Hand-over from my visit to the university motion lab.

They study walking and simple handling, and need a headless bipedal humanoid robot that they can program down to each joint. Their own cameras hang in the room, so they want no head. Several labs share the order: 30 robots a year.

What it has to do:
- Walk on a level indoor floor at two steps a second, step sideways, turn on the spot, and squat and rise.
- Pick things up to 40 mm thick off a bench 900 mm high, 400 mm in front of its shoulders, and hold 1 kg in each hand at full reach.
- Run for 1.5 hours at an average of 300 W. The lab allows 48 V nominal on board and no more.

Limits:
- It stands under a beam at 1.6 m and passes a gap of 650 mm with its arms hanging.
- Two people lift it into place, so 50 kg at most, complete.
- Rooms are at about 25 °C, with ordinary dust and no water.

It always works under the lab's gantry, on two slings with hooks 16 mm thick. A stumble caught by the slings jerks it at about 3 g. The battery must be changed while it hangs there. It needs an emergency stop to ISO 13850 on its back, and it must not start again until someone resets it. After a stop the limbs may sink, because the slings hold the body.

Students will open it, so a joint's electronics should come out without taking the limb apart.

We would build it in our own small machine shop. There is no money for moulds or casting tools at this number, and two people do all the assembly.

## Design

**1. What the brief asks of the joints**

My design mass is 37 kg. Adding up the pieces points nearer 42 kg, so I use 42 kg for loads.

- Squat: at most 42/2 x 9.81 x 0.372 m of thigh = 77 N m a knee.
- One foot down, weight at the toe: 42 x 9.81 x 0.102 = 42 N m at the ankle.
- One foot down, sideways: the hip is 128 mm from the middle, so 42 x 9.81 x 0.128 = 53 N m.
- Arm level with 1 kg in the pads: 9.81 x 0.671 = 6.6 N m, plus about 13 N m for the arm itself (5.3 kg, centre 0.25 m out, estimated).
- Two steps a second: a knee that folds 60 degrees in 0.2 s peaks near 470 deg/s.

**2. Five axes in a leg, six in an arm**

Walking and squatting need hip pitch, knee and ankle pitch. Side steps need hip roll and turning needs hip yaw.

An ankle roll axis would let the foot stay flat when the leg leans. It would also put another drive, about 90 mm across, at the foot, where the leg has to swing it. I leave it out, so the foot tips towards its edge as the leg rolls. That stays open: if side steps prove unsteady, the ankle must get this axis.

The arm has shoulder pitch and roll, arm yaw, elbow, forearm roll and wrist pitch. With one gripper a hand that makes 24 drives.

**3. Every arm and leg drive on its own axis**

The alternative is to carry the ankle drive high in the shin and work the foot by rods. On a 40 mm lever, 60 N m means 1,500 N in the rods, and every pivot adds play. A drive on the axis is heavier to swing, but its case is also the limb's structure.

**4. Two planetary stages, not one**

| Drive | Used at | Rated / peak, N m | Ratio | Case length, mm |
|---|---|---|---|---|
| Large, 4 | hip pitch, knee | 40 / 120 | 20.07 | 52 |
| Medium, 12 | hip roll and yaw, ankle, shoulder pitch and roll, elbow | 20 / 60 | 19.55 | 48 |
| Small, 6 | arm yaw, forearm roll, wrist | 6 / 17 | 15.35 | 35; 48 at the wrist |

The large motor's air gap is 78 mm in diameter and its stack 22 mm long. At 40 N m it gives 40 / (20.07 x 0.94) = 2.1 N m, a shear of 10 kPa in the gap, and 30 kPa at peak. One stage of 4.48:1 would ask about 44 kPa continuously, far too much for a closed case without forced air. A 50:1 strain-wave gear would need 7,200 rpm at 860 deg/s, where this one needs 2,900, and is harder to push back by hand.

A crossed-roller bearing carries each output. Six M5 screws on a 66 mm circle take the large drive's 120 N m at 606 N each by friction, backed by a dowel.

**5. Need against drive, joint by joint**

- Hip pitch: a leg held out level needs about 27 N m (7 kg at 0.39 m, estimated); rated 40.
- Hip roll: 53 N m on one foot; rated 20, peak 60. That leaves 7 N m for a step's jolt, which is still to be worked out; it can't walk steadily or rest on one foot.
- Hip yaw: the sole's friction is about 42 x 9.81 x 0.6 x 0.05 = 12 N m; rated 20.
- Knee: 77 N m; rated 40, peak 120.
- Ankle: 42 N m; rated 20, peak 60.
- Shoulder pitch and roll: about 20 N m; rated 20, so no margin.
- Elbow: about 9 N m; rated 20.
- Arm yaw: about 9 N m with the upper arm level and the forearm bent sideways; rated 6, peak 17. That pose can't be held for long.
- Forearm roll and wrist: about 3.5 N m; rated 6.

Teeth on the retaining rings stop most joints 3 degrees or more past their range. The hip roll's inward stop is only 1 degree past, to keep its printed cone off the hip collar.

**6. Limbs that hold the drives**

Thigh, shin and upper arm are pocketed 7075 frames, each in one piece with the next drive's case. Yokes and collars of 7075 link the other joints. Where a case stands sideways in a collar, a hexagonal plug is drawn against two flats by radial screws, so no play is left in the direction of torque.

The foot is 188 x 67 x 6 mm on 3 mm of rubber. At the ankle's 60 N m the toe carries 588 N, 65 mm ahead of the bracket: 95 MPa in the plate.

**7. A hand with one moving thumb**

An actuator on the thumb's hinge would put a 46 mm drum in front of the palm. It sits crosswise in the last arm cylinder instead, and works the thumb through a link between two 13 mm levers, so torque passes one to one. Rated 1.8 N m gives 25 N at the pads, 72 mm from the hinge. The pads open to about 70 mm. The fixed finger ends with the thumb, 18 mm past the pads' middle: 59 mm longer, it would stand on the bench before the pads reached a low thing.

**8. A torso for hanging and battery changes**

Two milled 6061 side walls, a floor plate and a top beam form the frame. Two swivel eyes, with 25 mm openings and rated at 300 kg each, screw into the beam. A 3 g jerk is 42 x 9.81 x 3 = 1,240 N, which one eye can take alone.

The 48 V, 13 Ah pack slides out through a rear door that carries no leads. It holds 624 Wh; the brief needs 450.

**9. Power and signals through the joints**

Each limb has one chain with two power cores and a CAN pair. Side by side the leg's cores are 8.3 mm wide and pass the 11.6 mm hollow shafts, so at a joint they only twist. Each of the 22 joint drives has its own board behind its rear wall; the gripper actuators have theirs built in. Each length has a plug at both ends.

The stop button opens a safety relay and with it the contactor, which closes again only on reset. A 4.7 ohm resistor takes braking energy that the pack can't.

**Making**

- Cases, frames, yokes, collars, rings: milled, some turned first, then anodised. Pocket corners of 4.2 mm radius suit an 8 mm cutter.
- Tray and battery box: 1.5 mm 5052, laser-cut and bent.
- Front panel and rear cover: 3 mm ABS, heated and draped over a simple form. The battery door stays flat.
- Domes, limb shells, palms, shoulder guards: printed in ASA, as there are no moulds.
- Soles and grip pads: cut rubber.
- Bought: motors, reducers, bearings, encoders, gripper actuators, battery, computer and safety parts.

**Assembly and service**

1. Build and close each drive on the bench.
2. Bolt the hip drives to the pelvis, and build the legs outwards. Thread each cable as its joint closes.
3. Fit floor plate, walls, top beam and shoulder drives.
4. Fit battery box, electronics tray, front panel, rear cover and eyes.
5. Build the arms, then fit battery and door.

Fourteen driver boards lie under covers with four screws of their own. The eight in the hip yaw, hip pitch, arm yaw and forearm roll drives sit against the piece behind, and that joint must be unbolted to reach them. To lift any board out, the motor's three leads are unsoldered, and the outgoing cable's contacts are drawn from their plug, because that cable passes through the board.

**Check against the brief**

The changes asked for below aren't in the model that follows yet, and hold up its release.

- Height under 1.6 m: met, 1,406 mm over the shoulder guards.
- Width under 650 mm: met, about 550 mm with the arms rolled out 4 degrees.
- Mass under 50 kg: about 42 kg by estimate; to be weighed.
- Bench: reach met; it needs 600 mm from the shoulder, and the pads reach 671. With the hand straight down, the wrist needs 440 mm and has 425, so the robot must squat 40 mm. Finger and thumb both end 18 mm past the pads' middle; how low a thing they grip, from straight above or from the side, is to be tested.
- 1 kg at full reach: within the peak, but at the shoulder's rating; to be tested for heat.
- Things 40 mm thick: met for opening; grip to be tested.
- Two steps a second: joint speed met; steady walking missed: with 53 N m half the time, a hip roll heats as at 53 x √0.5 = 37 N m, and is rated 20. The large drive, rated 40, leaves no margin: its case is 12 mm wider and moves the hip 6 mm out, which makes 42 x 9.81 x 0.134 x √0.5 = 39 N m before its own weight. The hip roll needs that drive with a longer motor, rated about 50, a quarter more; its fit and weight have to be worked out, and walking is to be tested.
- Side steps and turning: missed if kept up, as they heat the hip roll like walking; they need the same new drive, then a test.
- Squatting: met for peak torque, 77 of the knee's 120 N m; how long it can stay above its rated 40 has to be worked out and tested.
- 1.5 hours at 300 W: met, 2 hours from a full pack.
- 48 V nominal: met, with 13 cells in series, 54.6 V when full.
- Rooms at 25 °C: the motors cool only through their cases; to be tested.
- Slings and 3 g: met at the eyes, which are 25 mm wide for 16 mm hooks; the frame below them is to be tested. The eyes sit at the back, so the robot hangs leaning forward; the angle is still to be worked out.
- Battery change while hanging: missed until the charging lead gets a plug, which the model lacks; the door with its four screws, main plug, charging lead, two straps and the pack's two screws come off first.
- Stop and reset: provided; to be tested to ISO 13850. Holding on through a stop is missed: it also lets go of what the hands hold, up to 1 kg each. The thumb needs a spring that grips without power; its place, and its force against the actuator's 1.8 N m, have to be worked out.
- Electronics out without taking the limb apart: missed for eight of 22 joints; the other fourteen need a soldering iron. The motor leads need plugs, and the boards, with the bushes in their middles, a slot to the rim to let the cable out; room for both has to be worked out. For the eight, would the labs accept unbolting one joint?
- Programming down to each joint: each drive has its own board on CAN; the software isn't shown.
- 30 a year from our shop: no moulds or casting tools needed beyond simple forms for the ABS panels; machine hours, and those of the two assemblers, have to be worked out.
- Other weak spots: there are no brakes; joint gaps suit indoor dust only; the inward shoulder roll meets its guard at about 6 of its 10 degrees, and the hip pitch meets the torso's floor in its last 2 forward, so both stops must move in; the controller must keep limbs off each other.

design.py (build123d, millimetres) builds the pieces and their assembly, and ends with product, the parts list, where each made piece names the folder of its shop programs. Part 1 of 4:

FILE: design.py
"""Headless bipedal humanoid: five axes a leg, six an arm, a thumb on each hand. Millimetres and degrees."""

import functools
import math
from collections import defaultdict
from dataclasses import dataclass, replace

from build123d import *


# ---------------------------------------------------------------- skeleton
HIP_Z, KNEE_Z, ANKLE_Z, SHOULDER_Z, ELBOW_Z = 850, 478, 80, 1347, 1105
BODY_Y, KNEE_Y = 10, -5  # the hip and shoulder pitch axes; the knee and ankle axes
POSE = {"left shoulder roll": 3, "left arm yaw": -5, "left elbow": -3, "right shoulder pitch": -1, "right shoulder roll": 4, "right arm yaw": -5, "right elbow": -4, "right forearm roll": -20}

# ---------------------------------------------------------------- fasteners
PITCH = {2.5: 0.45, 3: 0.5, 4: 0.7, 5: 0.8, 6: 1, 8: 1.25}
CLEARANCE = {2.5: 2.9, 3: 3.4, 4: 4.5, 5: 5.5, 6: 6.6}
COUNTERBORE = {3: 6.2, 4: 7.6, 5: 9.2, 6: 10.8}
CAP_HEAD = {2.5: 4.5, 3: 5.5, 4: 7, 5: 8.5, 6: 10}  # ISO 4762
SUNK_HEAD = 2.24  # ISO 10642, in diameters
SUNK = 0.3  # a countersunk head lies this far under the face
LEAD_IN, PRESS, SLIP, GLUE = 0.5, 0.02, 0.04, 0.06
CORNER = 4.2  # inside corners of milled pockets
DOWEL, DOWEL_PLAY, DOWEL_HOLE = 4, 0.03, 6  # ISO 2338: pressed into one piece, with play in the other


# ---------------------------------------------------------------- drives
@dataclass(frozen=True)
class Size:
    """One size of joint drive. Its origin is the middle of the case's front face, the output points to +z, the cable comes in from +x."""

    name: str
    bore: float  # outside of the crossed-roller bearing and of the reducer
    race: float  # bore of the crossed-roller bearing
    gears: float  # length of the reducer
    length: float  # front face to the back of the rear wall
    gap: float  # diameter of the motor's air gap
    stack: float
    web: float  # thickness of the rotor's disc
    module: float
    teeth: tuple  # ring gear, first sun, second sun
    faces: tuple  # width of each stage
    tie_pcd: float
    tie_angles: tuple
    bolt: int  # output screws
    bolt_pcd: float
    cavity: float  # room for the driver board
    boss: float  # the carrier's spigot in the output flange
    pilot: float  # the output flange's spigot in the next link
    plug: float  # the next link's hexagon, over its flats
    pull: tuple  # screws that draw the plug against its socket: thread, places along a flat
    leads: tuple  # radius at which the motor's leads leave the winding, and of their holes
    rated: float
    peak: float

    @property
    def ratio(self):
        ring_gear, *suns = self.teeth
        return round(math.prod(1 + ring_gear / sun for sun in suns), 2)

    @property
    def floor(self):
        return REAR_WALL - self.length

    @property
    def motor_front(self):
        return -RACE_WIDTH - self.gears

    @property
    def motor_middle(self):
        return (self.motor_front + self.floor) / 2

    @property
    def disc(self):
        """Back and front of the rotor's disc."""
        back = self.floor + READER[1] + READER_GAP + TARGET
        return back, back + self.web

    @property
    def sun(self):
        """Back and front of the reducer's first stage."""
        return self.motor_front + 2, self.motor_front + 2 + self.faces[0]

    @property
    def long_ties(self):
        return tuple(angle for angle in self.tie_angles if angle not in KEEP_ANGLES)

    @property
    def sunk_ties(self):
        """The small drives' rings take countersunk screws, the others cap screws, which are sold longer."""
        return self.name == "Small"

    @property
    def tie_seat(self):
        return RETAINER if self.sunk_ties else TIE_SEAT

    @property
    def cover_angles(self):
        return self.tie_angles[1:3] + self.tie_angles[5:7]

    @property
    def board(self):
        return -self.length - PAD_HEIGHT

    @property
    def leads_level(self):
        """Where the chain's leads enter their plugs."""
        return self.board - BOARD_THICKNESS - CONNECTOR[2] / 2


EIGHT, FOUR, SQUARE, SIX = tuple(22.5 + 45 * k for k in range(8)), (45, 135, 225, 315), (0, 90, 180, 270), (0, 60, 120, 180, 240, 300)
LARGE = Size("Large", 96, 80, 14, 52, 78, 22, 5, 1, (87, 25, 25), (3, 5), 102, EIGHT, 5, 66, 90, 40, 47, 41, (5, (-5.5, 5.5)), (41.5, 41.5), 40, 120)
MEDIUM = Size("Medium", 76, 60, 13, 48, 60, 18, 4, 0.5, (136, 44, 36), (2, 5), 82, EIGHT, 4, 50, 72, 32, 39, 33, (4, (-4.4, 4.4)), (31.9, 30.9), 20, 60)
SMALL = Size("Small", 66, 50, 10, 35, 52, 9, 3.5, 0.5, (116, 44, 36), (2, 2), 74, FOUR, 3, 42, 66, 26, 33, 27, (5, (0,)), (28.4, 28.8), 6, 17)
WRIST = replace(SMALL, tie_pcd=MEDIUM.tie_pcd, tie_angles=EIGHT)
RACE_WIDTH = 8  # THK RA8008, RA6008, RA5008
RACE_SHOULDER = 2  # thickness of the carrier's shoulder, against which the output screws clamp the bearing's inner ring
ROTOR_BEARING = (17, 26, 5)  # ISO 15, 6803
WAVE_WASHER = (22.4, 25.8, 0.25, 1, 4)  # behind the rear bearing: bore, outside, strip, fitted height (1.5 when free), waves
SUN_LUG = (4, 2.8)  # width and depth of the four slots that drive the sun gear
PLANETS, PLANET_ANGLE, EFFICIENCY = 4, 15, 0.94  # planets in each stage, whose pins stand between the output screws; efficiency of both stages together
PINCH = 0.2  # retaining ring and output flange meet the bearing's rings this much before they meet case and carrier
STATOR_STEP = 1  # the stator's seat lies this much inside the reducer's
REAR_WALL, END_TURNS, RETAINER, OUTPUT, PILOT = 3, 2, 4, 4.5, 1.5
KEY_RADIUS, KEY_HEIGHT = 4.2, 1.5  # four keys on the ring gear
TIE, SEAT, OUTPUT_SCREW = 3, 4, 16  # tie screws' thread; metal under the output screws' heads; their length
KEEP_ANGLES, KEEP_SCREW = (112.5, 292.5), 10  # a drive on long ties has here two short screws for its retaining ring, and two dowels in its back
FLANGE_KEEPS, FLANGE_DOWEL = (30, 210), (90, 12, 4)  # the output flange's own screws; its dowel: angle, length, depth in the carrier
SHAFT_BORE, SHAFT_SHOULDER, TUBE, TUBE_BORE = 14, 19.8, 13, 11.6
READER, READER_GAP, TARGET, READER_LEAD = (43, 3.5), 1, 1, (6.5, 19.75, 330)  # the rotor's inductive encoder; the hole for its lead: diameter, radius, angle
MAGNET, MAGNET_GAP = (20, 3), 0.4  # on the output shaft's end, between rear wall and board
TIE_SEAT, COVER_SEAT = 1.2, 8.3  # height of the cap screws' seats in a retaining ring and in a cover
PAD_HEIGHT, PAD_WIDTH, PAD_RADIUS, PAD_ANGLES = 2.5, 7, 27, (60, 180, 300)
BOARD_DIAMETER, BOARD_HOLE, BOARD_THICKNESS, BOARD_TURN = 64, 16, 1.6, 30
WIRE_HOLES = {1: 1.75, 1.5: 2.15}  # by the wire's mm2
LEAD_HOLE, PHASE_ANGLES, THERMISTOR_ANGLE, LEAD_RADIUS = 3.8, (134, 120, 106), 163, 29.5  # each of the motor's leads has its own hole in the rear wall; they meet the board at this radius
CONNECTOR, CONNECTOR_PLUG = (7.5, 16, 5.6), (6.5, 15, 4)  # length, width, height of the socket, and of what shows of its plug
POWER_PINS, POWER_PIN_HOLE = [(x, y) for y in (-5, 5) for x in (2.6, 5.6)], 1.7  # from the socket's back
CHAIN_IN, CHAIN_OUT, CHAIN_OUT_ANGLE = 9.2, 24.2, 240  # the sockets' backs: the inlet looks outward, the outlet at the hollow shaft
PLUG_IN, PLUG_OUT = CHAIN_IN + CONNECTOR[0] + CONNECTOR_PLUG[0], CHAIN_OUT - CONNECTOR[0] - CONNECTOR_PLUG[0]
BUSH = (10.4, 14.6, 17.6, 0.7)  # in the board's hole: bore, mouth, flange and its thickness
GAP_PAD, GAP_PADS = (6, 5, 3), [(16.9, y) for y in (-10, 2, 14)]  # one under each half bridge's vias leads its heat into the rear wall
COVER, COVER_DISC, COVER_RISE, COVER_ROOM, COVER_SKIN, INLET = 11.5, 72, 1.5, 11, 2, (22, 9)
COVER_WALL, COVER_POCKETS = 2.5, ((-51, 51), (121, 171), (189, 239))
STOP_MARGIN, STOP_HEIGHT, STOP_CORNER = 3, 7, 1.7

# ---------------------------------------------------------------- cases, collars, yokes
LARGE_FLATS, LEG_FLATS, ARM_FLATS, LEG_ROUND, ARM_ROUND = 104, 92, 84, 90, 82
PULL_SCREW, PULL_IN, PLUG_LENGTH, PLUG_PLAY = 20, 7.5, 14, 0.1  # screws draw two flats of a hexagonal plug against its socket, the other four have play
LIMB_BOLT, LIMB_SPIGOT = 5, 4  # thigh and shin are bolted on endwise, round a short hexagon
LEG_SLOT, ARM_SLOT = 9.5, 7  # cable ways
STOP_LUG, CASE_SLOT = STOP_HEIGHT - 0.5, 0.8


@dataclass(frozen=True)
class Stop:
    """Teeth that stand on a retaining ring."""

    inner: float
    outer: float
    arcs: tuple

    @property
    def middle(self):
        return (self.arcs[0][0] + self.arcs[-1][1]) / 2


LARGE_STOP = Stop(45, 51, ((6.5, 16.5), (28.5, 38.5)))
MEDIUM_STOP = Stop(36.5, 41.5, ((-8, 8),))
ANKLE_STOP = Stop(36.5, 41.5, ((-60, -46), (46, 60)))  # the bracket's flanks meet these
SMALL_STOP = Stop(31, 36, ((-9, 9),))


@dataclass(frozen=True)
class Joint:
    """Angles are about the output axis of the left limb's drive, from upright or from the front."""

    size: Size
    range: tuple
    speed: float
    stop: Stop
    stop_angle: float
    lift: float = 0  # the arm must be rolled out so far to clear the hip
    low_margin: float = STOP_MARGIN  # the stop lies so far past the range's low end

    @property
    def sweep(self):
        """The arc that the stop needs in the next link."""
        half = self.stop.arcs[-1][1] - self.stop.middle
        return self.stop_angle - self.range[1] - STOP_MARGIN - half, self.stop_angle - self.range[0] + self.low_margin + half


# Each stop lies 3 degrees past the range; where left and right share their pieces it lies further at one end (knee 8, ankle 19, hip and shoulder pitch 23).
# The hip roll's inward stop lies 1 degree past it, so that the crown stays clear of the hip collar.
# The controller keeps the links apart: run alone, the hip meets the torso's floor in its last 2 degrees forward, a leg rolled inward meets the other one,
# and an arm rolled inward meets the hip, or at 6 degrees the shoulder's guard.
JOINTS = {
    "hip pitch": Joint(LARGE, (-110, 45), 860, LARGE_STOP, 67.5),
    "hip roll": Joint(MEDIUM, (-12, 60), 1030, MEDIUM_STOP, 90, 45, low_margin=1),
    "hip yaw": Joint(MEDIUM, (-60, 60), 1030, MEDIUM_STOP, 0),
    "knee": Joint(LARGE, (0, 130), 860, LARGE_STOP, 67.5),
    "ankle": Joint(MEDIUM, (-40, 40), 1030, ANKLE_STOP, 0),
    "shoulder pitch": Joint(MEDIUM, (-170, 60), 860, MEDIUM_STOP, 45),
    "shoulder roll": Joint(MEDIUM, (-10, 110), 860, MEDIUM_STOP, 45),
    "arm yaw": Joint(SMALL, (-90, 90), 1150, SMALL_STOP, 0, 15),
    "elbow": Joint(MEDIUM, (-125, 0), 860, MEDIUM_STOP, -45),
    "forearm roll": Joint(SMALL, (-90, 90), 1150, SMALL_STOP, 0),
    "wrist": Joint(WRIST, (-80, 80), 1150, MEDIUM_STOP, 0, 15),
}


@dataclass(frozen=True)
class Collar:
    """A disc on a drive's output, with a socket for the next link's plug."""

    joint: str
    diameter: float
    height: float
    screws_at: float = 0  # height of the radial screws
    vee: float = 270  # the flats that bear lie 60 degrees to each side of this, counted on the plug
    hand: int = 1  # -1 where the plug's angles run against the collar's
    groove: float = 0  # cable way to the next drive's cover
    rim: float = 0  # a wider rim next to the drive
    pockets: float = 0  # their depth

    @property
    def plug_length(self):
        return min(self.height - PILOT - 0.5, PLUG_LENGTH)


HIP_COLLAR = Collar("hip pitch", 86, 12.5, 6.7, vee=90, groove=LEG_SLOT)
THIGH_COLLAR = Collar("hip yaw", 72, 12)
SHOULDER_COLLAR = Collar("shoulder pitch", 72, 12.5, 7, groove=ARM_SLOT)
ARM_COLLAR = Collar("arm yaw", ARM_ROUND, 20, 13, hand=-1, pockets=17.5)
WRIST_COLLAR = Collar("forearm roll", 76, 21.5, 15, hand=-1, groove=ARM_SLOT, rim=ARM_ROUND, pockets=11.5)
SEAM = 1.5  # the dark line round the arm's cylinders
COLLAR_POCKETS = (26.5, 3, ((44, 102), (114, 136), (164, 246), (258, 376)))  # under the arm's collars: inner radius, outer wall, arcs


@dataclass(frozen=True)
class Yoke:
    """An upright on a drive's output and a round foot under the drive. Its origin is the middle of the output flange; the foot lies toward -x."""

    joint: str
    disc: float  # radius of the upright
    upright: float  # its thickness
    neck: float  # its width at the foot
    reach: float  # from the output flange back to the foot's axis
    top: float  # from the drive's axis down to the foot
    bottom: float
    foot: float  # diameter
    carries: Size
    slot: float
    way: tuple  # ends of the cable slot through the foot, from its axis
    dome: tuple  # radius, height
    dome_screws: float  # radius
    crown: float = 0  # height of the cone that sits on the foot


HIP_YOKE = Yoke("hip roll", 41, 10.5, 52, MEDIUM.length / 2 + OUTPUT - BODY_Y, 63, 76, LEG_ROUND, MEDIUM, LEG_SLOT, (29, 36.5), (41, 27), 31, 10)
HIP_RIBS = ((23, 15, 17), (12, 4, 27))  # inside the crown: half widths at the foot and on top, reach behind the foot's axis
HIP_STRAPS = (6.5, 17.5, 16, 10)  # two ribs down the upright's outside, under the dome: y from and to, start below the axis, height
HIP_HUB = (14, 21, 28)  # the hole for the cable, the circle of the four screws in the dome's slot, the recess round them
KNEE_FACE, KNEE_FOOT = 29, 88
KNEE_NECK = 2 * math.sqrt((KNEE_FOOT / 2) ** 2 - (KNEE_FACE + OUTPUT) ** 2)  # as wide as the foot where the upright stands on it
KNEE_YOKE = Yoke("knee", 50, 10.5, KNEE_NECK, KNEE_FACE + OUTPUT, 58, 80, KNEE_FOOT, MEDIUM, LEG_SLOT, (32, 35), (43, 24), 27)
SHOULDER_YOKE = Yoke("shoulder roll", 41, 8.5, 42, MEDIUM.length / 2 + OUTPUT, 46.5, 60, ARM_ROUND, SMALL, ARM_SLOT, (26, 29.5), (38, 17), 31)
ELBOW_YOKE = Yoke("elbow", 41, 8.5, 42, MEDIUM.length / 2 + OUTPUT, 58, 78, ARM_ROUND, SMALL, ARM_SLOT, (26, 29.5), (37, 21), 31, 11)
WRIST_YOKE = replace(ELBOW_YOKE, joint="wrist")
FOOT_ROOF, KNEE_POCKET = 2.5, (22, 41, 138, 222)  # the pocket: radii and angles
FOOT_POCKET = (144, 216)  # in the wall of an arm yoke's foot
KNEE_HOLES = (6.5, 75, EIGHT[1:7])  # round the rim of the knee yoke's foot: diameter, circle, angles
DOME_RIM, DOME_SEAT, DOME_TUNNEL, DOME_FLOOR, DOME_SLOT = 2, 3, 7, 9.5, 14
CROWN_ANGLES, ARM_CROWN_ANGLES, CROWN_SEAT = (-100, 100), (-80, -55, 55, 80), 2.5
HIP_PAD, SHOULDER_PAD, WRIST_PAD = (46, 56), (44, 46), (44, 42)  # seat for the collar: from the drive's axis, width

# ---------------------------------------------------------------- pelvis
PELVIS_WEB, PELVIS_HALF, PELVIS_TOP, PELVIS_HORN = 13, 58, 75, 36  # half widths; heights above the hip axis
PELVIS_WELL, PELVIS_POCKET = (18, 28), (13, 54, 30, 18)  # pocket: x from and to, half width, depth
PELVIS_SCREWS = [(x, y) for x in (-46, -22, 22, 46) for y in (-38, 38)]
PELVIS_DOWELS = [(-34, -38), (34, 38)]
PLATE_SCREWS, PLATE_THICKNESS = [(x, 49) for x in (-43, -25, 25, 43)], 2.28
LEG_X = PELVIS_WEB + LARGE.length + OUTPUT + HIP_COLLAR.height + HIP_PAD[0]


# ---------------------------------------------------------------- thigh, shin, upper arm
@dataclass(frozen=True)
class Limb:
    """A milled spar that ends in a drive's case, under two shells. Its origin lies on that drive's axis: x up, y to the front, z outward."""

    size: Size
    flats: float
    face: float  # z of the case's front face
    inlet: float  # angle at which the cable enters the case
    top: float  # x of the shoulder under the plug
    top_y: float
    plug: Size
    bolts: tuple  # y and z of its four bolts from the plug's axis; none where a collar's radial screws hold it
    spar: tuple  # rows of x, back, front, from the top down
    roots: tuple  # the spar's front edge on its way into the octagon, and where its back edge meets it
    sides: tuple  # z of the spar's faces
    rows: tuple  # the shells' outside: x, back, front, inner, outer, fullness
    seam: tuple  # x, y from the top down
    screws: tuple  # x, y, and which shell: 1 front, -1 rear
    tip: float  # x at which the shells are cut square
    flutes: float = 0
    flange: tuple = ()  # width and thickness of the square that its bolts pass


THIGH_TOP = HIP_Z - HIP_YOKE.bottom - MEDIUM.length - OUTPUT - KNEE_Z
ARM_TOP = SHOULDER_Z - SHOULDER_YOKE.bottom - SMALL.length - OUTPUT - ELBOW_Z - ARM_COLLAR.height
THIGH = Limb(LARGE, LARGE_FLATS, KNEE_FACE, 45, THIGH_TOP - THIGH_COLLAR.height, KNEE_Y, MEDIUM, (21.5, 22),
             ((204, -30, 22), (166, -20, 34), (128, -8, 44), (96, 4, 53), (66, 8, 58)), (((20, 61), (2, 52)), (52, 8)), (-17, 17),
             ((-48, 20, 46, -14, 23, 3), (-28, 10, 65, -24, 29, 4), (0, 0, 71, -28, 31, 5), (45, -10, 71, -30, 32, 5), (72, -1, 69, -31, 33, 5), (100, -9, 65, -31, 35, 5),
              (128, -21, 59, -33, 36, 4.5), (156, -33, 52, -35, 37, 4), (184, -43, 44, -38, 38, 3.4), (214, -49, 41, -43, 43, 2.4), (243, -50, 40, -45, 45, 2)),
             ((260, 22), (186, 26), (182, 12), (150, 30), (110, 42), (52, 48), (52, 0), (-70, 0)), ((214, -16, -1), (59, 30, -1), (36, 52, 1)), -44, flange=(56, 7))
SHIN = Limb(MEDIUM, LEG_FLATS, 17, 0, KNEE_Z - KNEE_YOKE.bottom - ANKLE_Z, 0, MEDIUM, (22, 11.5),
            ((298, -27.5, 27.5), (258, -24, 24), (218, -22, 22), (178, -19, 19), (140, -16, 16), (102, -16, 16), (66, -21, 21)), (((38, 27),), (38, -27)), (-20, 8),
            ((18, -47, 47, -39, 17, 6), (42, -40, 40, -39, 17, 6), (66, -32, 29, -39, 17, 5), (96, -27, 23, -37, 16, 5), (130, -30, 25, -37, 19, 5), (165, -38, 29, -38, 24, 4.6),
             (200, -46, 31, -40, 30, 4.2), (235, -49, 33, -41, 35, 3.6), (268, -46, 36, -41, 38, 3), (298, -41, 41, -41, 41, 2.1), (317.5, -42, 42, -42, 42, 2)),
            ((330, 0), (0, 0)), ((308, 15, 1), (308, -15, -1), (56, 15, 1), (56, -15, -1)), 26)
UPPER_ARM = Limb(MEDIUM, ARM_FLATS, 24, 0, ARM_TOP, 0, SMALL, (),
                 ((106, -29, 17), (66, -29, -5)), (((42, -5),), (27.4, -32)), (-15, 15),
                 ((22, -39, 5, -33, 24, 4), (50, -39, 5, -33, 24, 4), (68, -39, 7, -33, 24, 4), (92, -39, 22, -33, 28, 3.4), (ARM_TOP - 0.5, -38, 35, -36, 34, 2.6)),
                 ((140, -14), (0, -14)), ((114, 10, 1), (57, -22, -1)), 24, 1.2)
SHELL_WALL, SHELL_BOSS, SHELL_SEAT, SHELL_GAP = 2, 10, 3, 0.3
SPAR_WALL, SPAR_RIB, SPAR_WEB, CABLE_BORE = 3, 2.5, 2.5, 10

# ---------------------------------------------------------------- foot
BRACKET_HUB, BRACKET_HALF, BRACKET_UPRIGHT, BRACKET_BASE, BRACKET_TOP, BRACKET_NOSE = 30.5, 37, 9, 50, 52, (38, 5)
FOOT_LENGTH, FOOT_WIDTH, FOOT_THICKNESS, FOOT_CORNER, SOLE = 188, 67, 6, 9, 3
FOOT_INBOARD, FOOT_AHEAD, SOLE_HOLE = 12, 8, 13
BRACKET_POCKET = (-46, -4, 17, 15)  # from below: z from and to, half width, depth
FOOT_SCREWS = [(x, y) for x in (-11, 11) for y in (-24, 24)]  # from the middle of the foot's width and from the ankle axis

# ---------------------------------------------------------------- hand: origin under the wrist yoke, y to the back
CUP_HEIGHT, CUP_BORE, CUP_FLOOR, CUP_WALL = 36, 68, 4, 2.5
GRIP_AXIS, THUMB_HINGE, LEVER, LEVER_ANGLE, THUMB_RANGE = (0, -9), (-14, -96), 13, 30, 60  # y, z
GRIP_MOTOR, GRIP_FACE = (46, 44), 14  # diameter, length; x of its output face
GRIP_SCREWS, CRANK_SCREWS = [(x, y) for x in (-18, 4) for y in (-9, 9)], (12, (60, 180, 300))
CRANK_THICKNESS, LINK_THICKNESS, LINK_WIDTH, LINK_PLAY, LINK_PIN, HINGE_PIN = 3.5, 3.04, 9, 0.3, 4, (5, 50)
THUMB_WIDTH, KNUCKLE, KNUCKLE_WIDTH, LEVER_WIDTH, THUMB_TIP = 35, 6.5, 11, 6, -186
FINGER_TOP, FINGER_STEP, FINGER_WIDTHS, FINGER_FACE, FINGER_THICKNESS, GRIP_PAD = -112, -140, (48, 38), 2, 6, 2  # the finger ends with the thumb
FINGER_TANG, FINGER_TAB = (18, -80), (46, 10)  # its end inside the palm: width, z; the palm's tab behind it: width, thickness
FINGER_SCREWS = [(-11, -122), (11, -122), (0, -90)]  # the third, on the tang, keeps the bending out of the printed tab
PALM_SCREWS = [(-13, -24), (13, -24), (0, 27)]
PALM_CORE = ((-CUP_HEIGHT, -25, -17, 20), (-62, -20, -17, 15), (-76, -16, -12, 10))  # z, x, front, back
PALM_DENTS = ((-55, 7.5, -24.5), (-65, 13, -21.5), (-76, 13, -18))  # down the palm's front: z, length, y of the floor
PALM_ROWS = ((-102, -25, 25, -7, 18, 6), (-84, -25, 25, -19, 18, 5), (-66, -26, 26, -24, 22, 3.4), (-48, -30, 30, -30, 29, 2.3), (-CUP_HEIGHT, -34, 34, -34, 34, 2))

# ---------------------------------------------------------------- torso
TORSO_HALF, WALL, WALL_WEB, WALL_RIM, SKIN = 125, 8, 2, 11, 3
FLOOR_Z, FLOOR, TOP_Z, BACK_Y, SEAM_Y = HIP_Z + PELVIS_TOP, 8, 1403, 90, 30
FRONT_LINE = ((-41, FLOOR_Z, 0), (-62, 1200, 1100), (-42, TOP_Z, 55), (SEAM_Y, TOP_Z, 0))  # outside of the front panel: y, z, radius
BACK_LINE = ((SEAM_Y + 0.5, TOP_Z, 0), (BACK_Y, TOP_Z, 45), (BACK_Y, FLOOR_Z, 0))
DOOR_Z = 1160  # the back is a door for the battery up to here, and a fixed cover above
COVER_LINE = (*BACK_LINE[:2], (BACK_Y, DOOR_Z + 0.5, 0))
NOTCH = ((TORSO_HALF, 1320), (117, 1324), (105, 1348))  # the panel's edge round a shoulder guard: x, z
SHOULDER_FLANGE, FLANGE_THICKNESS, FLANGE_SCREWS = 53, 6, 48
SHOULDER_FACE = TORSO_HALF + FLANGE_THICKNESS
GUARD_FACE, GUARD_RADIUS, GUARD_SCREWS, GUARD_WINDOW = 148, 59, (90, 270), (120, 143, 1328, 1364)
PORT, PORT_AT = (30, 38, 10), (45, 1264)
WALL_SCREWS = (-22, 24, 70)  # y
FLOOR_RIB = 32  # width of the floor plate's front and rear ribs, which carry the side walls
BEAM_SCREWS, PANEL_SCREWS, EYES = [(70, 1348), (70, 1372)], [(x, 21) for x in (-70, 0, 70)], [(-60, 1345), (60, 1345)]
COVER_SCREWS, EYE_BASE = [(-70, 38), (70, 38)], 25
BEAM = ((12, 1393), (44, 1393), (44, 1391), (64, 1391), (64, 1338), (76, 1338), (76, 1383), (68, 1383), (68, 1392), (60, 1392), (60, 1396), (44, 1396), (44, 1400), (12, 1400))  # y, z
BEAM_POCKETS = ((-40, 40), (-102, -80), (80, 102))  # x
DOOR_SCREWS, BACK_SCREWS = (965, 1140), (1185, 1315)  # z
SHEET, BEND = 1.52, 2  # tray and battery box
TRAY_Y, TRAY_Z, TRAY_FLANGE = 58, (1080, 1284), 26
BOX_Z, BOX_Y, BOX_SIDE, BOX_LIPS, BOX_LIP_WIDTH = 975, (-26, 72), 60, (34, 22), 100
TRAY_PASS, TRAY_PASSES, TRAY_WINDOW = 14, ((8, 1186), (24, 1168)), 56  # holes for the leads of fan and switch, for those of the safety relay, and for the fan's air
CLINCH_HOLE, STANDOFF_HOLE, VENT = 5.4, 4.2, 5
TRAY_SCREWS, BOX_SCREWS = [(71, 1105), (71, 1220)], [(30, 1020), (60, 1020)]  # y, z
BATTERY, BATTERY_SCREWS = (200, 106, 92), [(-30, 961), (30, 961)]
BATTERY_SOCKET, BATTERY_PLUG = (-22, 57, -4, 77, 10), 24  # lies on the pack's top, behind the door: x and y from and to, height; length of the plug
CLEAT, CLEAT_X, CLEAT_Z = (30, 18), 90, 950
STRAP, STRAP_X = (20, 1.5), 62.5
PANEL_PART, SWITCH_AT, CHARGE_AT, RESET_AT = 16, (45, 1304), (85, 1304), (-45, 1304)  # on the back
STOP_BUTTON_Z, FAN_AT, FAN, FAN_HOLES = 1308, (-55, 1232), (60, 15), 50
UNITS = {  # on the tray: x, z, width, height, depth (less than 0: on its back)
    "Computer": (-55, 1232, 104, 90, 44),
    "CAN adapter": (55, 1252, 80, 44, 18),
    "Converter": (66, 1196, 66, 44, 22),
    "Contactor": (82, 1122, 44, 56, 48),
    "Main fuse": (38, 1122, 24, 62, 24),
    "Safety relay": (-26, 1136, 56, 60, -23),
    "Brake resistor": (-81, 1136, 30, 60, -16),
}
POWER_AT, POWER_BOARD, POWER_HOLES, STANDOFF = (-44, 1132), (116, 84), (106, 74), 10
POWER_PLUS, POWER_MINUS, CONVERTER_RETURN, BUS_SOCKET = (44, 12), (44, -14), (40, 26), (28, 35)  # on the power board
LEG_OUTLETS, ARM_OUTLETS, BRAKE_OUTLET = ((8, -30), (-24, -30)), ((-6, 30), (-38, 30)), (-44, -28)
SENSOR_AT, SENSOR = (0, 68), (40, 24, 12)


# ================================================================ modelling helpers
LOW, HIGH = (Align.CENTER, Align.CENTER, Align.MIN), (Align.CENTER, Align.CENTER, Align.MAX)


def polar(radius, angle):
    return radius * math.cos(math.radians(angle)), radius * math.sin(math.radians(angle))


def circle_of(diameter, angles):
    return [polar(diameter / 2, a) for a in angles]


def octagon(flats, radius=0):
    return [(*polar(flats / 2 / math.cos(math.pi / 8), a), radius) for a in EIGHT]


def hexagon(flats, radius, play=0, bearing=()):
    """Corners on x; all flats but those that bear are set back by the play."""
    reach = {angle + 30: flats / 2 - play * (angle + 30 not in bearing) for angle in SIX}
    pairs = [(angle, reach[(angle - 30) % 360], reach[angle + 30]) for angle in SIX]
    return [(*tuple(Vector((a + b) / math.sqrt(3), b - a).rotate(Axis.Z, angle))[:2], radius) for angle, a, b in pairs]


def four_of(x, y):
    return [(a * x, b * y) for a in (-1, 1) for b in (-1, 1)]


def path_edges(points, closed=True):
    """Lines through (x, y) or (x, y, radius), with tangent arcs at the corners that have a radius."""
    spots, edges, ends = [Vector(p[0], p[1]) for p in points], [], []
    for k, here in enumerate(spots):
        radius = points[k][2] if len(points[k]) > 2 else 0
        back, on = (spots[k - 1] - here).normalized(), (spots[(k + 1) % len(spots)] - here).normalized()
        half = math.radians(back.get_angle(on)) / 2
        if radius and half < 1.565:
            cut = radius / math.tan(half)
            ends.append((here + back * cut, here + (back + on).normalized() * (radius / math.sin(half) - radius), here + on * cut))
        else:
            ends.append((here,))
    for k, end in enumerate(ends):
        if len(end) == 3:
            edges.append(Edge.make_three_point_arc(*end))
        start = ends[(k + 1) % len(ends)][0]
        if (closed or k < len(ends) - 1) and (start - end[-1]).length > 1e-6:
            edges.append(Edge.make_line(end[-1], start))
    return edges


def outline(points):
    """The face inside a closed path, looking along +z."""
    area = sum(a[0] * b[1] - b[0] * a[1] for a, b in zip(points, [*points[1:], points[0]]))
    return Face(Wire(path_edges(list(points) if area > 0 else list(points)[::-1])))


def inset(points, by, radius=None):
    """The corners of a path moved to its left by so much."""
    moved = []
    for k, p in enumerate(points):
        before, here, after = (Vector(q[0], q[1]) for q in (points[k - 1], p, points[(k + 1) % len(points)]))
        a, b = (here - before).normalized(), (after - here).normalized()
        shift = Vector(-a.Y - b.Y, a.X + b.X) * (by / (1 + a.dot(b)))
        own = p[2] - math.copysign(1, a.cross(b).Z) * by if len(p) > 2 and p[2] else 0
        moved.append((here.X + shift.X, here.Y + shift.Y, own if radius is None else radius))
    return moved


def slab(points, z0, z1, plane=Plane.XY, mode=Mode.ADD):
    """Extrudes an outline from z0 to z1 of a plane."""
    return extrude(plane.offset(z0) * outline(points), amount=z1 - z0, dir=plane.z_dir, mode=mode)


def rectangle(x0, y0, x1, y1, radius=0):
    return [(x0, y0, radius), (x1, y0, radius), (x1, y1, radius), (x0, y1, radius)]


def slot(a, b, width):
    """A round-ended slot between two centres."""
    along = (Vector(*b) - Vector(*a)).normalized() * (width / 2)
    across = Vector(-along.Y, along.X)
    corners = (Vector(*a) - along - across, Vector(*b) + along - across, Vector(*b) + along + across, Vector(*a) - along + across)
    return [(p.X, p.Y, width / 2) for p in corners]


def turned(profile, mode=Mode.ADD):
    """Revolves (radius, z) corners about z."""
    return revolve(Plane.XZ * outline(profile), Axis.Z, mode=mode)


def ring(inner, outer, z0, z1):
    return [(inner / 2, z0), (outer / 2, z0), (outer / 2, z1), (inner / 2, z1)]


def holes(profile, spots, plane=Plane.XY, z=0, up=True):
    """Cuts a hole of (radius, depth) corners at each spot of a plane, entering from above or from below."""
    wall = [(0, -profile[0][1]), *((r, -depth) for r, depth in profile), (0, -profile[-1][1])]
    cutter = Solid.revolve(Plane.XZ * outline(wall), 360, Axis.Z)
    add([plane.location * Pos(x, y, z) * Rot(0 if up else 180, 0, 0) * cutter for x, y in spots], mode=Mode.SUBTRACT)


def plain(diameter, depth):
    return [(diameter / 2, 0), (diameter / 2, depth)]


def led_in(diameter, depth):
    return [(diameter / 2 + LEAD_IN, 0), (diameter / 2, LEAD_IN), (diameter / 2, depth)]


def tapped(thread, depth):
    """A blind thread, with the tap drill's hole below it."""
    core = round(thread - PITCH[thread], 1 if thread > 2.5 else 2)
    return plain(thread, depth) + [(core / 2, depth), (core / 2, depth + 3 * PITCH[thread])]


def counterbored(thread, sink, depth, above=0):
    return [(COUNTERBORE[thread] / 2, -above), (COUNTERBORE[thread] / 2, sink), (CLEARANCE[thread] / 2, sink), (CLEARANCE[thread] / 2, depth)]


def countersunk(thread, depth, sunk=SUNK):
    mouth = SUNK_HEAD * thread / 2 + sunk
    return [(mouth, 0), (CLEARANCE[thread] / 2, mouth - CLEARANCE[thread] / 2), (CLEARANCE[thread] / 2, depth)]


def radial(angle, height, plane=Plane.XY):
    """A plane whose z points away from the given plane's z axis."""
    return Plane(plane.location * Rot(0, 0, angle) * Pos(0, 0, height) * Rot(0, 90, 0))


def bevelled(points, z0, z1, edge, plane=Plane.XY, mode=Mode.ADD):
    """An outline extruded from z0 to z1, with a chamfer round the end at z1."""
    with BuildPart() as block:
        slab(points, z0, z1)
        chamfer(block.faces().sort_by(Axis.Z)[-1 if z1 > z0 else 0].edges(), edge)
    add(plane.location * block.part, mode=mode)


def even(rows, step=16):
    """Rows at even steps, on curves that pass through the given ones and never overshoot them."""
    rates = [[(v - u) / (b[0] - a[0]) for u, v in zip(a, b)] for a, b in zip(rows, rows[1:])]
    slopes = [rates[0], *([2 * p * q / (p + q) if p * q > 0 else 0 for p, q in zip(a, b)] for a, b in zip(rates, rates[1:])), rates[-1]]
    count, out = max(round((rows[-1][0] - rows[0][0]) / step), 8), []
    for i in range(count + 1):
        x = rows[0][0] + (rows[-1][0] - rows[0][0]) * i / count
        k = max(j for j in range(len(rows) - 1) if rows[j][0] <= x + 1e-9)
        h = rows[k + 1][0] - rows[k][0]
        t = (x - rows[k][0]) / h
        out.append([(1 + 2 * t) * (1 - t) ** 2 * a + t * (1 - t) ** 2 * h * p + t * t * (3 - 2 * t) * b + t * t * (t - 1) * h * q
                    for a, b, p, q in zip(rows[k], rows[k + 1], slopes[k], slopes[k + 1])])
    return out


@functools.cache
def hull(rows, wall=0, flutes=0, plane=Plane.YZ):
    """A smooth body along a plane's z through rows (z, x0, x1, y0, y1, fullness); with a wall, the room inside it, open at both ends."""
    rows, wires, count = even(rows), [], 48 if flutes else 32
    for k, (z, x0, x1, y0, y1, full) in enumerate(rows):
        a, b = rows[max(k - 1, 0)], rows[min(k + 1, len(rows) - 1)]
        x0, x1, y0, y1 = (v + way * wall * math.hypot(1, (b[i] - a[i]) / (b[0] - a[0])) for i, (v, way) in enumerate(((x0, 1), (x1, -1), (y0, 1), (y1, -1)), 1))
        z += bool(wall) * ((k == len(rows) - 1) - (k == 0))
        points = []
        for i in range(count):
            c, s = polar(1, 180 + 360 * i / count)
            reach = (abs(c) ** full + abs(s) ** full) ** (-1 / full)
            dip = flutes * (1 - math.cos(math.tau * i / 4)) / 2 * min(1, 2 * (c + 1))
            points.append(plane.from_local_coords(((x0 + x1) / 2 + ((x1 - x0) / 2 * reach - dip) * c, (y0 + y1) / 2 + ((y1 - y0) / 2 * reach - dip) * s, z)))
        wires.append(Wire([Edge.make_spline(points, periodic=True, parameters=list(range(count + 1)))]))
    return Solid.make_loft(wires)


# ================================================================ standard parts
def make_screw(kind, thread, length):
    """ISO 4762, ISO 7380, ISO 10642, or a pan-head tapping screw."""
    r = thread / 2
    with BuildPart() as screw:
        if kind == "ISO10642":
            top = 0
            turned([(0, -length), (r, -length), (r, r - SUNK_HEAD * r), (SUNK_HEAD * r, 0), (0, 0)])
        elif kind == "ISO4762":
            top = thread
            turned([(0, -length), (r, -length), (r, 0), (CAP_HEAD[thread] / 2, 0), (CAP_HEAD[thread] / 2, top), (0, top)])
        else:
            top = (0.55 if kind == "ISO7380" else 0.83) * thread
            turned([(0, -length), (r, -length), (r, 0), (1.9 * r, 0), (1.9 * r, 0.3 * top), ((0.8 if kind == "ISO7380" else 1.25) * r, top), (0, top)])
        slab(circle_of((0.95 if kind == "ISO4762" else 0.72) * thread, SIX), top - 0.4 * thread, top, mode=Mode.SUBTRACT)
    return screw.part


def make_wave_washer():
    bore, outside, strip, height, waves = WAVE_WASHER
    count, rise = 4 * waves, (height - strip) / 2
    rims = [Edge.make_spline([(*polar(d / 2, 360 * k / count), z + rise * (1 + math.cos(math.tau * k / 4))) for k in range(count)], periodic=True, parameters=list(range(count + 1)))
            for d, z in ((bore, 0), (outside, 0), (outside, strip), (bore, strip))]
    with BuildPart() as washer:
        add(Solid(Shell([Face.make_surface_from_curves(rims[k - 1], rims[k]) for k in range(4)])).fix())
    return washer.part


def make_dowel(diameter, length):
    with BuildPart() as dowel:
        Cylinder(diameter / 2, length, align=LOW)
        chamfer(dowel.edges().filter_by(GeomType.CIRCLE), 0.3)
    return dowel.part


def make_ring(inner, outer, z0, z1):
    with BuildPart() as part:
        turned(ring(inner, outer, z0, z1))
    return part.part


def make_clinch_nut():
    with BuildPart() as nut:
        turned([(2, -0.9), (2.7, -0.9), (2.7, 0), (3.95, 0), (3.95, 2), (2, 2)])
    return nut.part


# ================================================================ inside a drive: all
def make_race(bore, outside, z0, z1, parting, outer):
    """One ring of a bearing; the row of balls or rollers is drawn as a ridge on the inner one."""
    middle, ridge = (z0 + z1) / 2, (z1 - z0) / 4
    seat, edge = (outside / 2, parting / 2 + 0.1) if outer else (bore / 2, parting / 2 - 0.1)
    with BuildPart() as race:
        turned([(seat, z0), (edge, z0), (edge, middle - ridge), (edge + ridge, middle), (edge, middle + ridge), (edge, z1), (seat, z1)])
    return race.part


def make_output_ring(size, outer):
    return make_race(size.race, size.bore, -RACE_WIDTH, 0, (size.bore + size.race) / 2, outer)


def make_rotor_race(outer):
    bore, outside, width = ROTOR_BEARING
    return make_race(bore, outside, 0, width, bore + 3.1, outer)


def stages(size):
    """Two planetary stages in one ring gear: for each the radius of its sun and of its planets."""
    ring_gear, *suns = size.teeth
    return [(size.module * sun / 2, size.module * (ring_gear - sun) / 4) for sun in suns]


def make_ring_gear(size):
    back, teeth, seat, relief = size.motor_front, size.module * size.teeth[0] / 2, ROTOR_BEARING[1] / 2, size.race / 2 + 4.5
    with BuildPart() as gear:
        turned(ring(0, size.bore, back, -RACE_WIDTH))
        for angle in SQUARE:
            with Locations((*polar(size.bore / 2 + KEY_HEIGHT - KEY_RADIUS, angle), back)):
                Cylinder(KEY_RADIUS - SLIP, size.gears, align=LOW)
        turned(ring(0, 2 * seat + 5, back - 4, back))
        turned([(0, -RACE_WIDTH), (relief, -RACE_WIDTH), (relief, -RACE_WIDTH - RACE_SHOULDER), (teeth, -RACE_WIDTH - RACE_SHOULDER), (teeth, back + 1.6),
                (seat - 1.5, back + 1.6), (seat - 1.5, back + 1), (seat, back + 1), (seat, back - 4), (0, back - 4)], Mode.SUBTRACT)
    return gear.part


def make_carrier(size):
    """The output carrier and its hollow shaft. The planets, and the first stage's carrier with the second sun, are drawn as one with it."""
    (back, front), plate, end, boss = size.sun, -RACE_WIDTH - RACE_SHOULDER, size.board + MAGNET_GAP, (size.boss - SLIP) / 2
    first, second = stages(size)
    with BuildPart() as carrier:
        turned([(TUBE_BORE / 2, end), (TUBE / 2, end), (TUBE / 2, plate), (size.race / 2 + 2.5, plate), (size.race / 2 + 2.5, -RACE_WIDTH), (size.race / 2, -RACE_WIDTH),
                (size.race / 2, -PINCH), (boss, -PINCH), (boss, 2), (boss - 1.5, 2), (TUBE_BORE / 2, -6)])
        turned(ring(TUBE + 1, 2 * (first[0] + first[1] + 3), front + 0.2, plate - size.faces[1] - 0.3))
        turned(ring(TUBE + 1, 2 * second[0], front + 0.2, plate))
        for (sun, planet), z0, z1 in ((first, back, front + 0.2), (second, plate - size.faces[1] - 0.1, plate)):
            with Locations((0, 0, z0)), PolarLocations(sun + planet, PLANETS, PLANET_ANGLE):
                Cylinder(planet - 0.1, z1 - z0, align=LOW)
        holes(plain(size.bolt, -plate), circle_of(size.bolt_pcd, SIX))
        holes(plain(TIE, 7), circle_of(size.bolt_pcd, FLANGE_KEEPS))
        holes(plain(DOWEL + DOWEL_PLAY, FLANGE_DOWEL[2] + 1), [flange_dowel(size)])
    return carrier.part


def make_sun(size):
    """Slides on to the rotor shaft's end, whose slots take its four lugs."""
    (width, depth), (back, front), bore = SUN_LUG, size.sun, ROTOR_BEARING[0] + SLIP
    with BuildPart() as sun:
        turned(ring(bore, 2 * stages(size)[0][0], back, front))
        turned(ring(bore, SHAFT_SHOULDER, size.motor_front + 1, back))
        with Locations((0, 0, front)), PolarLocations(SHAFT_BORE / 2 + 1, 4):
            Box(2, width - SLIP, depth - 0.1, align=HIGH)
    return sun.part


def make_stator(size):
    """Laminations with the end turns of the winding on both sides."""
    a, b, bore, outside = size.motor_middle - size.stack / 2, size.motor_middle + size.stack / 2, size.gap / 2, size.bore / 2 - STATOR_STEP - GLUE / 2
    with BuildPart() as stator:
        turned([(bore, a), (bore + 0.6, a), (bore + 0.6, a - END_TURNS), (outside - 1.8, a - END_TURNS), (outside - 1.8, a), (outside, a),
                (outside, b), (outside - 1.8, b), (outside - 1.8, b + END_TURNS), (bore + 0.6, b + END_TURNS), (bore + 0.6, b), (bore, b)])
    return stator.part


def make_rotor_ring(size):
    """Magnets on a steel sleeve, with a ledge for the rotor's disc."""
    a, b, seat, ledge = size.motor_middle - size.stack / 2, size.motor_middle + size.stack / 2, size.gap / 2 - 4, size.disc[1]
    with BuildPart() as rotor:
        turned([(seat, a), (size.gap / 2 - 0.4, a), (size.gap / 2 - 0.4, b), (seat - 0.7, b), (seat - 0.7, ledge), (seat, ledge)])
    return rotor.part


def rotor_profile(size):
    (a, b), back, front, seat = size.disc, size.floor - 1, size.sun[1], size.motor_front - 4
    journal, shoulder, rim, edge = ROTOR_BEARING[0] / 2, SHAFT_SHOULDER / 2, size.gap / 2 - 4 - GLUE / 2, 0.3
    return [(SHAFT_BORE / 2, back), (journal - edge, back), (journal, back + edge), (journal, back + ROTOR_BEARING[2]), (shoulder, back + ROTOR_BEARING[2]), (shoulder, a), (rim, a),
            (rim, b - edge), (rim - edge, b), (shoulder, b), (shoulder, seat), (journal, seat), (journal, front - edge), (journal - edge, front), (SHAFT_BORE / 2, front)]


def rotor_holes(size):
    """Diameter and circle of the holes that lighten the rotor's disc."""
    return {"Large": (15, 46), "Medium": (10, 36), "Small": (7, 32)}[size.name]


def make_rotor_shaft(size):
    with BuildPart() as shaft:
        turned(rotor_profile(size))
        diameter, circle = rotor_holes(size)
        holes(plain(diameter, size.web), circle_of(circle, SIX), z=size.disc[1])
        with Locations((0, 0, size.sun[1])), PolarLocations(SHAFT_BORE / 2, 4):
            Box(6, *SUN_LUG, align=HIGH, mode=Mode.SUBTRACT)
    return shaft.part


def flange_profile(size):
    pilot, bore, edge = (size.pilot - SLIP) / 2, size.boss / 2, 0.3
    return [(bore + edge, 0), (size.race / 2 + 3, 0), (size.race / 2 + 3, OUTPUT), (pilot, OUTPUT), (pilot, OUTPUT + PILOT - edge), (pilot - edge, OUTPUT + PILOT), (bore + 1, OUTPUT + PILOT),
            (bore, OUTPUT + PILOT - 1), (bore, edge)]


def flange_dowel(size):
    """One dowel clocks carrier, output flange and next link."""
    return polar(size.bolt_pcd / 2, FLANGE_DOWEL[0])


def make_output_flange(size):
    """Clamps the output bearing's inner ring to the carrier and centres the next link."""
    with BuildPart() as flange:
        turned(flange_profile(size))
        holes(plain(CLEARANCE[size.bolt], OUTPUT), circle_of(size.bolt_pcd, SIX), z=OUTPUT)
        holes(countersunk(TIE, OUTPUT), circle_of(size.bolt_pcd, FLANGE_KEEPS), z=OUTPUT)
        holes(plain(DOWEL - PRESS, OUTPUT), [flange_dowel(size)], z=OUTPUT)
    return flange.part


def on_board(radius, angle):
    """A place in the case as it lies on the board, which is face down and turned."""
    return polar(radius, BOARD_TURN - angle)


def board_screws():
    return [on_board(PAD_RADIUS, angle) for angle in PAD_ANGLES]


def chain_sockets():
    """Inlet and outlet on the board: the middle of the back, and the way the mouth looks."""
    return (on_board(CHAIN_IN, 0), BOARD_TURN), (on_board(CHAIN_OUT, CHAIN_OUT_ANGLE), BOARD_TURN - CHAIN_OUT_ANGLE + 180)


def make_driver_board():
    with BuildPart() as board:
        turned(ring(BOARD_HOLE, BOARD_DIAMETER, 0, BOARD_THICKNESS))
        holes(plain(2.7, BOARD_THICKNESS), board_screws(), z=BOARD_THICKNESS)
        holes(plain(WIRE_HOLES[1.5], BOARD_THICKNESS), [on_board(LEAD_RADIUS, angle) for angle in PHASE_ANGLES], z=BOARD_THICKNESS)
        for back, angle in chain_sockets():
            holes(plain(POWER_PIN_HOLE, BOARD_THICKNESS), POWER_PINS, Plane(Pos(*back) * Rot(0, 0, angle)), BOARD_THICKNESS)
    return board.part


def make_lead_bush():
    """Stands still in the board's hole and keeps the chain's leads off the rim of the turning shaft. Its origin is the board's."""
    bore, mouth, flange, thickness = BUSH
    seat, top = (BOARD_HOLE - 4 * GLUE) / 2, BOARD_THICKNESS + thickness
    with BuildPart() as bush:
        turned([(bore / 2, 0), (seat - 0.3, 0), (seat, 0.3), (seat, BOARD_THICKNESS), (flange / 2, BOARD_THICKNESS), (flange / 2, top), (mouth / 2, top), (bore / 2, 0.2)])
    return bush.part


def make_connector():
    """A socket that lies on the board, drawn with its latched plug in it, simplified. Its origin is the foot of its back."""
    (length, width, height), (grip, wide, high) = CONNECTOR, CONNECTOR_PLUG
    with BuildPart() as connector:
        slab(rectangle(0, -width / 2, length, width / 2), 0, height)
        slab(rectangle(length, -wide / 2, length + grip, wide / 2), (height - high) / 2, (height + high) / 2)
        slab(rectangle(length, 1, length + grip - 1, 5), (height + high) / 2, height)
    return connector.part


def make_gap_pad():
    with BuildPart() as pad:
        Box(*GAP_PAD, align=HIGH)
    return pad.part

# ================================================================ drive cases
@functools.cache
def drive_room(size, length):
    """What is cut out of a case: seats from the front and, if it is longer than the drive, the board's room from behind."""
    floor, stator, seat, ledge = size.floor, size.bore / 2 - STATOR_STEP, ROTOR_BEARING[1] / 2, size.motor_middle - size.stack / 2
    bottom = floor - 1 - WAVE_WASHER[3]
    with BuildPart() as room:
        turned([(0, 0), (size.bore / 2 + LEAD_IN, 0), (size.bore / 2, -LEAD_IN), (size.bore / 2, size.motor_front), (stator, size.motor_front), (stator, ledge), (stator - 1.2, ledge), (stator - 1.2, floor),
                (seat + 3, floor), (seat + 3, floor + 4), (seat + LEAD_IN, floor + 4), (seat, floor + 4 - LEAD_IN), (seat, bottom), (seat - 1.6, bottom), (seat - 1.6, -size.length), (0, -size.length)])
        for angle in SQUARE:
            with Locations((*polar(size.bore / 2 + KEY_HEIGHT - KEY_RADIUS, angle), size.motor_front)):
                Cylinder(KEY_RADIUS, -size.motor_front, align=LOW)
        for diameter, *spot in (READER_LEAD, *((LEAD_HOLE, size.leads[1], angle) for angle in (*PHASE_ANGLES, THERMISTOR_ANGLE))):
            with Locations((*polar(*spot), -size.length)):
                Cylinder(diameter / 2, REAR_WALL, align=LOW)
        if length > size.length:
            turned(ring(0, size.cavity + 8, -length, -size.length))
    return room.part


def fit_drive(size, length, place=Location(), covered=True):
    """Turns a solid block into a drive's case: seats, pads that carry the board and lead in what closes the back, and threads for ring and cover, or holes for long ties and dowels."""
    plane = Plane(place)
    add(place * drive_room(size, length), mode=Mode.SUBTRACT)
    with BuildPart() as pads:
        for angle in PAD_ANGLES:
            slab(slot(polar(PAD_RADIUS, angle), polar(size.cavity / 2 + 2, angle), PAD_WIDTH), size.board, -size.length)
        Cylinder(size.cavity / 2 - (SLIP if covered else 0.3) if length == size.length else size.cavity, 4 * size.length, mode=Mode.INTERSECT)
    if length == size.length:
        add(place * pads.part)
    else:
        for spot in circle_of(2 * PAD_RADIUS, PAD_ANGLES):
            with Locations(place * Pos(*spot, size.board)):
                Cylinder(3, PAD_HEIGHT, align=LOW)
    holes(plain(2.5, PAD_HEIGHT + REAR_WALL), circle_of(2 * PAD_RADIUS, PAD_ANGLES), plane, size.board, up=False)
    holes(tapped(TIE, KEEP_SCREW - size.tie_seat + 1.5), circle_of(size.tie_pcd, size.tie_angles if covered else KEEP_ANGLES), plane)
    if covered:
        holes(tapped(TIE, 9.5), circle_of(size.tie_pcd, size.cover_angles), plane, -length, up=False)
    else:
        holes(plain(CLEARANCE[TIE], length), circle_of(size.tie_pcd, size.long_ties), plane)
        holes(plain(DOWEL - PRESS, DOWEL_HOLE), circle_of(size.tie_pcd, KEEP_ANGLES), plane, -length, up=False)


def pulled_flats(vee):
    return (vee - 60) % 360, (vee + 60) % 360


def pull_spots(size):
    """The radial screws' places on a plane that looks out of a flat."""
    return [(0, offset) for offset in size.pull[1]]


def pull_seat(size):
    return size.plug / 2 + PULL_SCREW - PULL_IN


def add_plug(size, collar, bore, depth, plane):
    """A hexagonal plug on a plane, with the cable's bore: with threads for a collar's radial screws, or only a spigot."""
    length, flats = (collar.plug_length, pulled_flats(collar.vee)) if collar else (LIMB_SPIGOT, ())
    bevelled(hexagon(size.plug, CORNER + 0.4, PLUG_PLAY if collar else SLIP, flats), 0, length, LEAD_IN, plane)
    holes(plain(bore, length + depth), [(0, 0)], plane, length)
    for angle in flats:
        thread = tapped(size.pull[0], PULL_IN + 1.5) if len(size.pull[1]) > 1 else plain(size.pull[0], size.plug / 2 - 2)
        holes(thread, pull_spots(size), radial(angle, collar.height - collar.screws_at, plane), size.plug / 2)


def cut_socket(size, height, plane=Plane.XY):
    """A hexagonal socket through a disc that stands on a plane, led in at the top."""
    slab(hexagon(size.plug, CORNER), 0, height, plane, Mode.SUBTRACT)
    bevelled(hexagon(size.plug + 2 * LEAD_IN, CORNER + LEAD_IN), height + LEAD_IN, height - LEAD_IN, LEAD_IN, plane, Mode.SUBTRACT)


def make_hip_pitch_case():
    with BuildPart() as case:
        slab(octagon(LARGE_FLATS), -LARGE.length, 0)
        fit_drive(LARGE, LARGE.length, covered=False)
        for angle in (-45, 45):
            slab(slot((12, math.copysign(12, angle)), (LARGE.length - 12, math.copysign(12, angle)), 7), LARGE_FLATS / 2 - CASE_SLOT, LARGE_FLATS / 2, radial(angle, 0), Mode.SUBTRACT)
    return case.part


def make_round_case(size, diameter):
    with BuildPart() as case:
        Cylinder(diameter / 2, size.length, align=HIGH)
        fit_drive(size, size.length, covered=False)
    return case.part


def make_plug_case(size, flats, pad, collar, bore):
    """An octagonal case that stands sideways in a collar: hip roll, shoulder roll, wrist."""
    length, (reach, width), corners = MEDIUM.length, pad, octagon(flats)
    foot = flats / math.sqrt(2) - width / 2
    seat = Plane((reach, 0, -length / 2), x_dir=(0, 1, 0), z_dir=(1, 0, 0))
    with BuildPart() as case:
        slab([(reach, -width / 2), (reach, width / 2), (foot, width / 2, CORNER + 1), *corners[1:7], (foot, -width / 2, CORNER + 1)], -length, 0)
        add_plug(JOINTS[collar.joint].size, collar, bore, 0, seat)
        slab(slot((0, 0), (0, -length), collar.groove), size.bore / 2 + 2 - reach, collar.height, seat, Mode.SUBTRACT)
        fit_drive(size, length)
        if size == MEDIUM:
            holes(plain(3.2, 1), [(x, y) for x in (14, 36) for y in (-8, 8)], radial(180, 0), flats / 2)
            for angle in (135, 225):
                holes(plain(4.2, 1), [(length / 2, 0)], radial(angle, 0), flats / 2)
    return case.part


def make_shoulder_pitch_case():
    """Passes through the side wall and is screwed to it by its flange."""
    with BuildPart() as case:
        slab(octagon(ARM_FLATS), -MEDIUM.length, 0)
        turned(ring(0, 2 * SHOULDER_FLANGE, -FLANGE_THICKNESS, 0))
        fit_drive(MEDIUM, MEDIUM.length)
        holes(plain(CLEARANCE[4], FLANGE_THICKNESS), circle_of(2 * FLANGE_SCREWS, FOUR))
        holes(plain(3, FLANGE_THICKNESS), circle_of(2 * FLANGE_SCREWS, (0, 180)))
    return case.part


def make_retainer(size, stop, flats=0, diameter=0):
    """Presses the output bearing's outer ring and the ring gear against the case's shoulder, and carries the joint's stop."""
    bore = size.race + 10
    with BuildPart() as retainer:
        if flats:
            slab(octagon(flats), PINCH, RETAINER)
            holes(plain(bore, RETAINER), [(0, 0)], z=RETAINER)
        else:
            turned(ring(bore, diameter, PINCH, RETAINER))
        turned(ring(bore, size.bore - 0.6, 0, PINCH))
        for start, end in stop.arcs:
            extrude(Pos(0, 0, RETAINER) * sector(stop.inner, stop.outer, start, end, STOP_CORNER - 0.2, size == SMALL), amount=STOP_HEIGHT, dir=(0, 0, 1))
        seat = countersunk(TIE, RETAINER, 0) if size.sunk_ties else counterbored(TIE, RETAINER - TIE_SEAT, RETAINER)
        holes(seat, circle_of(size.tie_pcd, size.tie_angles + (EIGHT[::2] if size == SMALL else ())), z=RETAINER)
    return retainer.part


def make_cover(size, flats):
    """Closes the board's room, and comes off by four screws of its own. Its origin is the middle of its rim."""
    with BuildPart() as cover:
        bevelled(octagon(flats), 0, -COVER, 1.5)
        turned([(0, -COVER), (COVER_DISC / 2, -COVER), (COVER_DISC / 2, -COVER - COVER_RISE), (0, -COVER - COVER_RISE)])
        holes(led_in(size.cavity, COVER - COVER_SKIN) + [(SMALL.cavity / 2, COVER - COVER_SKIN), (SMALL.cavity / 2, COVER_ROOM)], [(0, 0)])
        for start, end in COVER_POCKETS:
            extrude(sector(size.cavity / 2 - 8, flats / 2 - COVER_WALL, start, end, CORNER, True), amount=COVER - COVER_SKIN, dir=(0, 0, -1), mode=Mode.SUBTRACT)
        slab(rectangle(size.cavity / 2 - 6, -INLET[0] / 2, flats, INLET[0] / 2), -INLET[1], 0, mode=Mode.SUBTRACT)
        holes(counterbored(TIE, COVER - COVER_SEAT, COVER), circle_of(size.tie_pcd, size.cover_angles), z=-COVER, up=False)
    return cover.part


# ================================================================ collars, yokes and their caps
def sector(inner, outer, start, end, radius, pocket=False):
    """A piece of a ring, with round corners on its inner side, or all round."""
    with BuildSketch() as shape:
        with BuildLine():
            for r in (inner, outer):
                CenterArc((0, 0), r, start, end - start)
            for angle in (start, end):
                Line(polar(inner, angle), polar(outer, angle))
        make_face()
        fillet([v for v in shape.vertices() if pocket or math.hypot(v.X, v.Y) < inner + 0.1], radius)
    return shape.sketch.face()


def cut_stop_notch(joint, depth, mirrored=False):
    """The stop's way, open to the outside; for a piece that serves both sides, both ways."""
    (a, b), inner = joint.sweep, joint.stop.inner - 0.5
    arcs = [(a, b)] if not mirrored else [(-max(-a, b), max(-a, b))] if a < 0 < b else [(a, b), (-b, -a)]
    for start, end in arcs:
        extrude(sector(inner, inner + 12, start, end, STOP_CORNER), amount=depth, dir=(0, 0, 1), mode=Mode.SUBTRACT)


def collar_profile(collar):
    joint, r, top = JOINTS[collar.joint], collar.diameter / 2, collar.height
    rim = max(collar.rim / 2, r)
    foot = [(rim - SEAM, 0), (rim - SEAM, SEAM), (rim, SEAM)] if joint.size == SMALL else [(rim, 0)]
    if collar.rim:
        foot += [(rim, 5), (r, 8.3)]
    elif joint.stop.inner > r:
        foot = [(joint.stop.outer, 0), (joint.stop.outer, STOP_LUG), (r, STOP_LUG)]
    pilot = joint.size.pilot / 2
    return [(0, PILOT + 0.2), (pilot, PILOT + 0.2), (pilot, LEAD_IN), (pilot + LEAD_IN, 0), *foot, (r, top - 0.3), (r - 0.3, top), (0, top)]


def make_collar(collar):
    joint, r = JOINTS[collar.joint], collar.diameter / 2
    size, stop, (a, b) = joint.size, joint.stop, joint.sweep
    with BuildPart() as part:
        turned(collar_profile(collar))
        cut_socket(size, collar.height)
        if size == SMALL:
            inner, wall, arcs = COLLAR_POCKETS
            extrude(sector(stop.inner - 0.5, stop.outer + 0.5, a, b, STOP_CORNER, True), amount=STOP_HEIGHT, dir=(0, 0, 1), mode=Mode.SUBTRACT)
            for start, end in arcs:
                extrude(sector(inner, r - wall, start, end, CORNER, True), amount=collar.pockets, dir=(0, 0, 1), mode=Mode.SUBTRACT)
        else:
            half = max(90 - a, b - 90)  # a pitch drive's collar is turned over for the right side
            way_ = (a, b) if collar is THIGH_COLLAR else (90 - half, 90 + half)
            extrude(sector(r, 2 * r, *way_, STOP_CORNER), amount=STOP_LUG, dir=(0, 0, 1), mode=Mode.SUBTRACT)
        holes(counterbored(size.bolt, collar.height - SEAT, collar.height), circle_of(size.bolt_pcd, SIX), z=collar.height)
        holes(plain(DOWEL + DOWEL_PLAY, DOWEL_HOLE), [flange_dowel(size)], up=False)
        if collar is THIGH_COLLAR:
            holes(plain(LIMB_BOLT, collar.height), four_of(*THIGH.bolts), z=collar.height)
        else:
            for angle in pulled_flats(collar.hand * collar.vee):
                holes(counterbored(size.pull[0], r + 1 - pull_seat(size), r + 2 - size.plug / 2), pull_spots(size), radial(angle, collar.screws_at), r + 1)
        if collar.groove:
            slab(slot((0, 0), (0, collar.hand * (collar.groove / 2 - min(r - 2, 36))), collar.groove), collar.height - 8, collar.height, mode=Mode.SUBTRACT)
    return part.part


def foot_plane(yoke):
    """The underside of a yoke's foot, looking down, x toward the upright."""
    return Plane((-yoke.bottom, 0, -yoke.reach), x_dir=(0, 0, 1), z_dir=(-1, 0, 0))
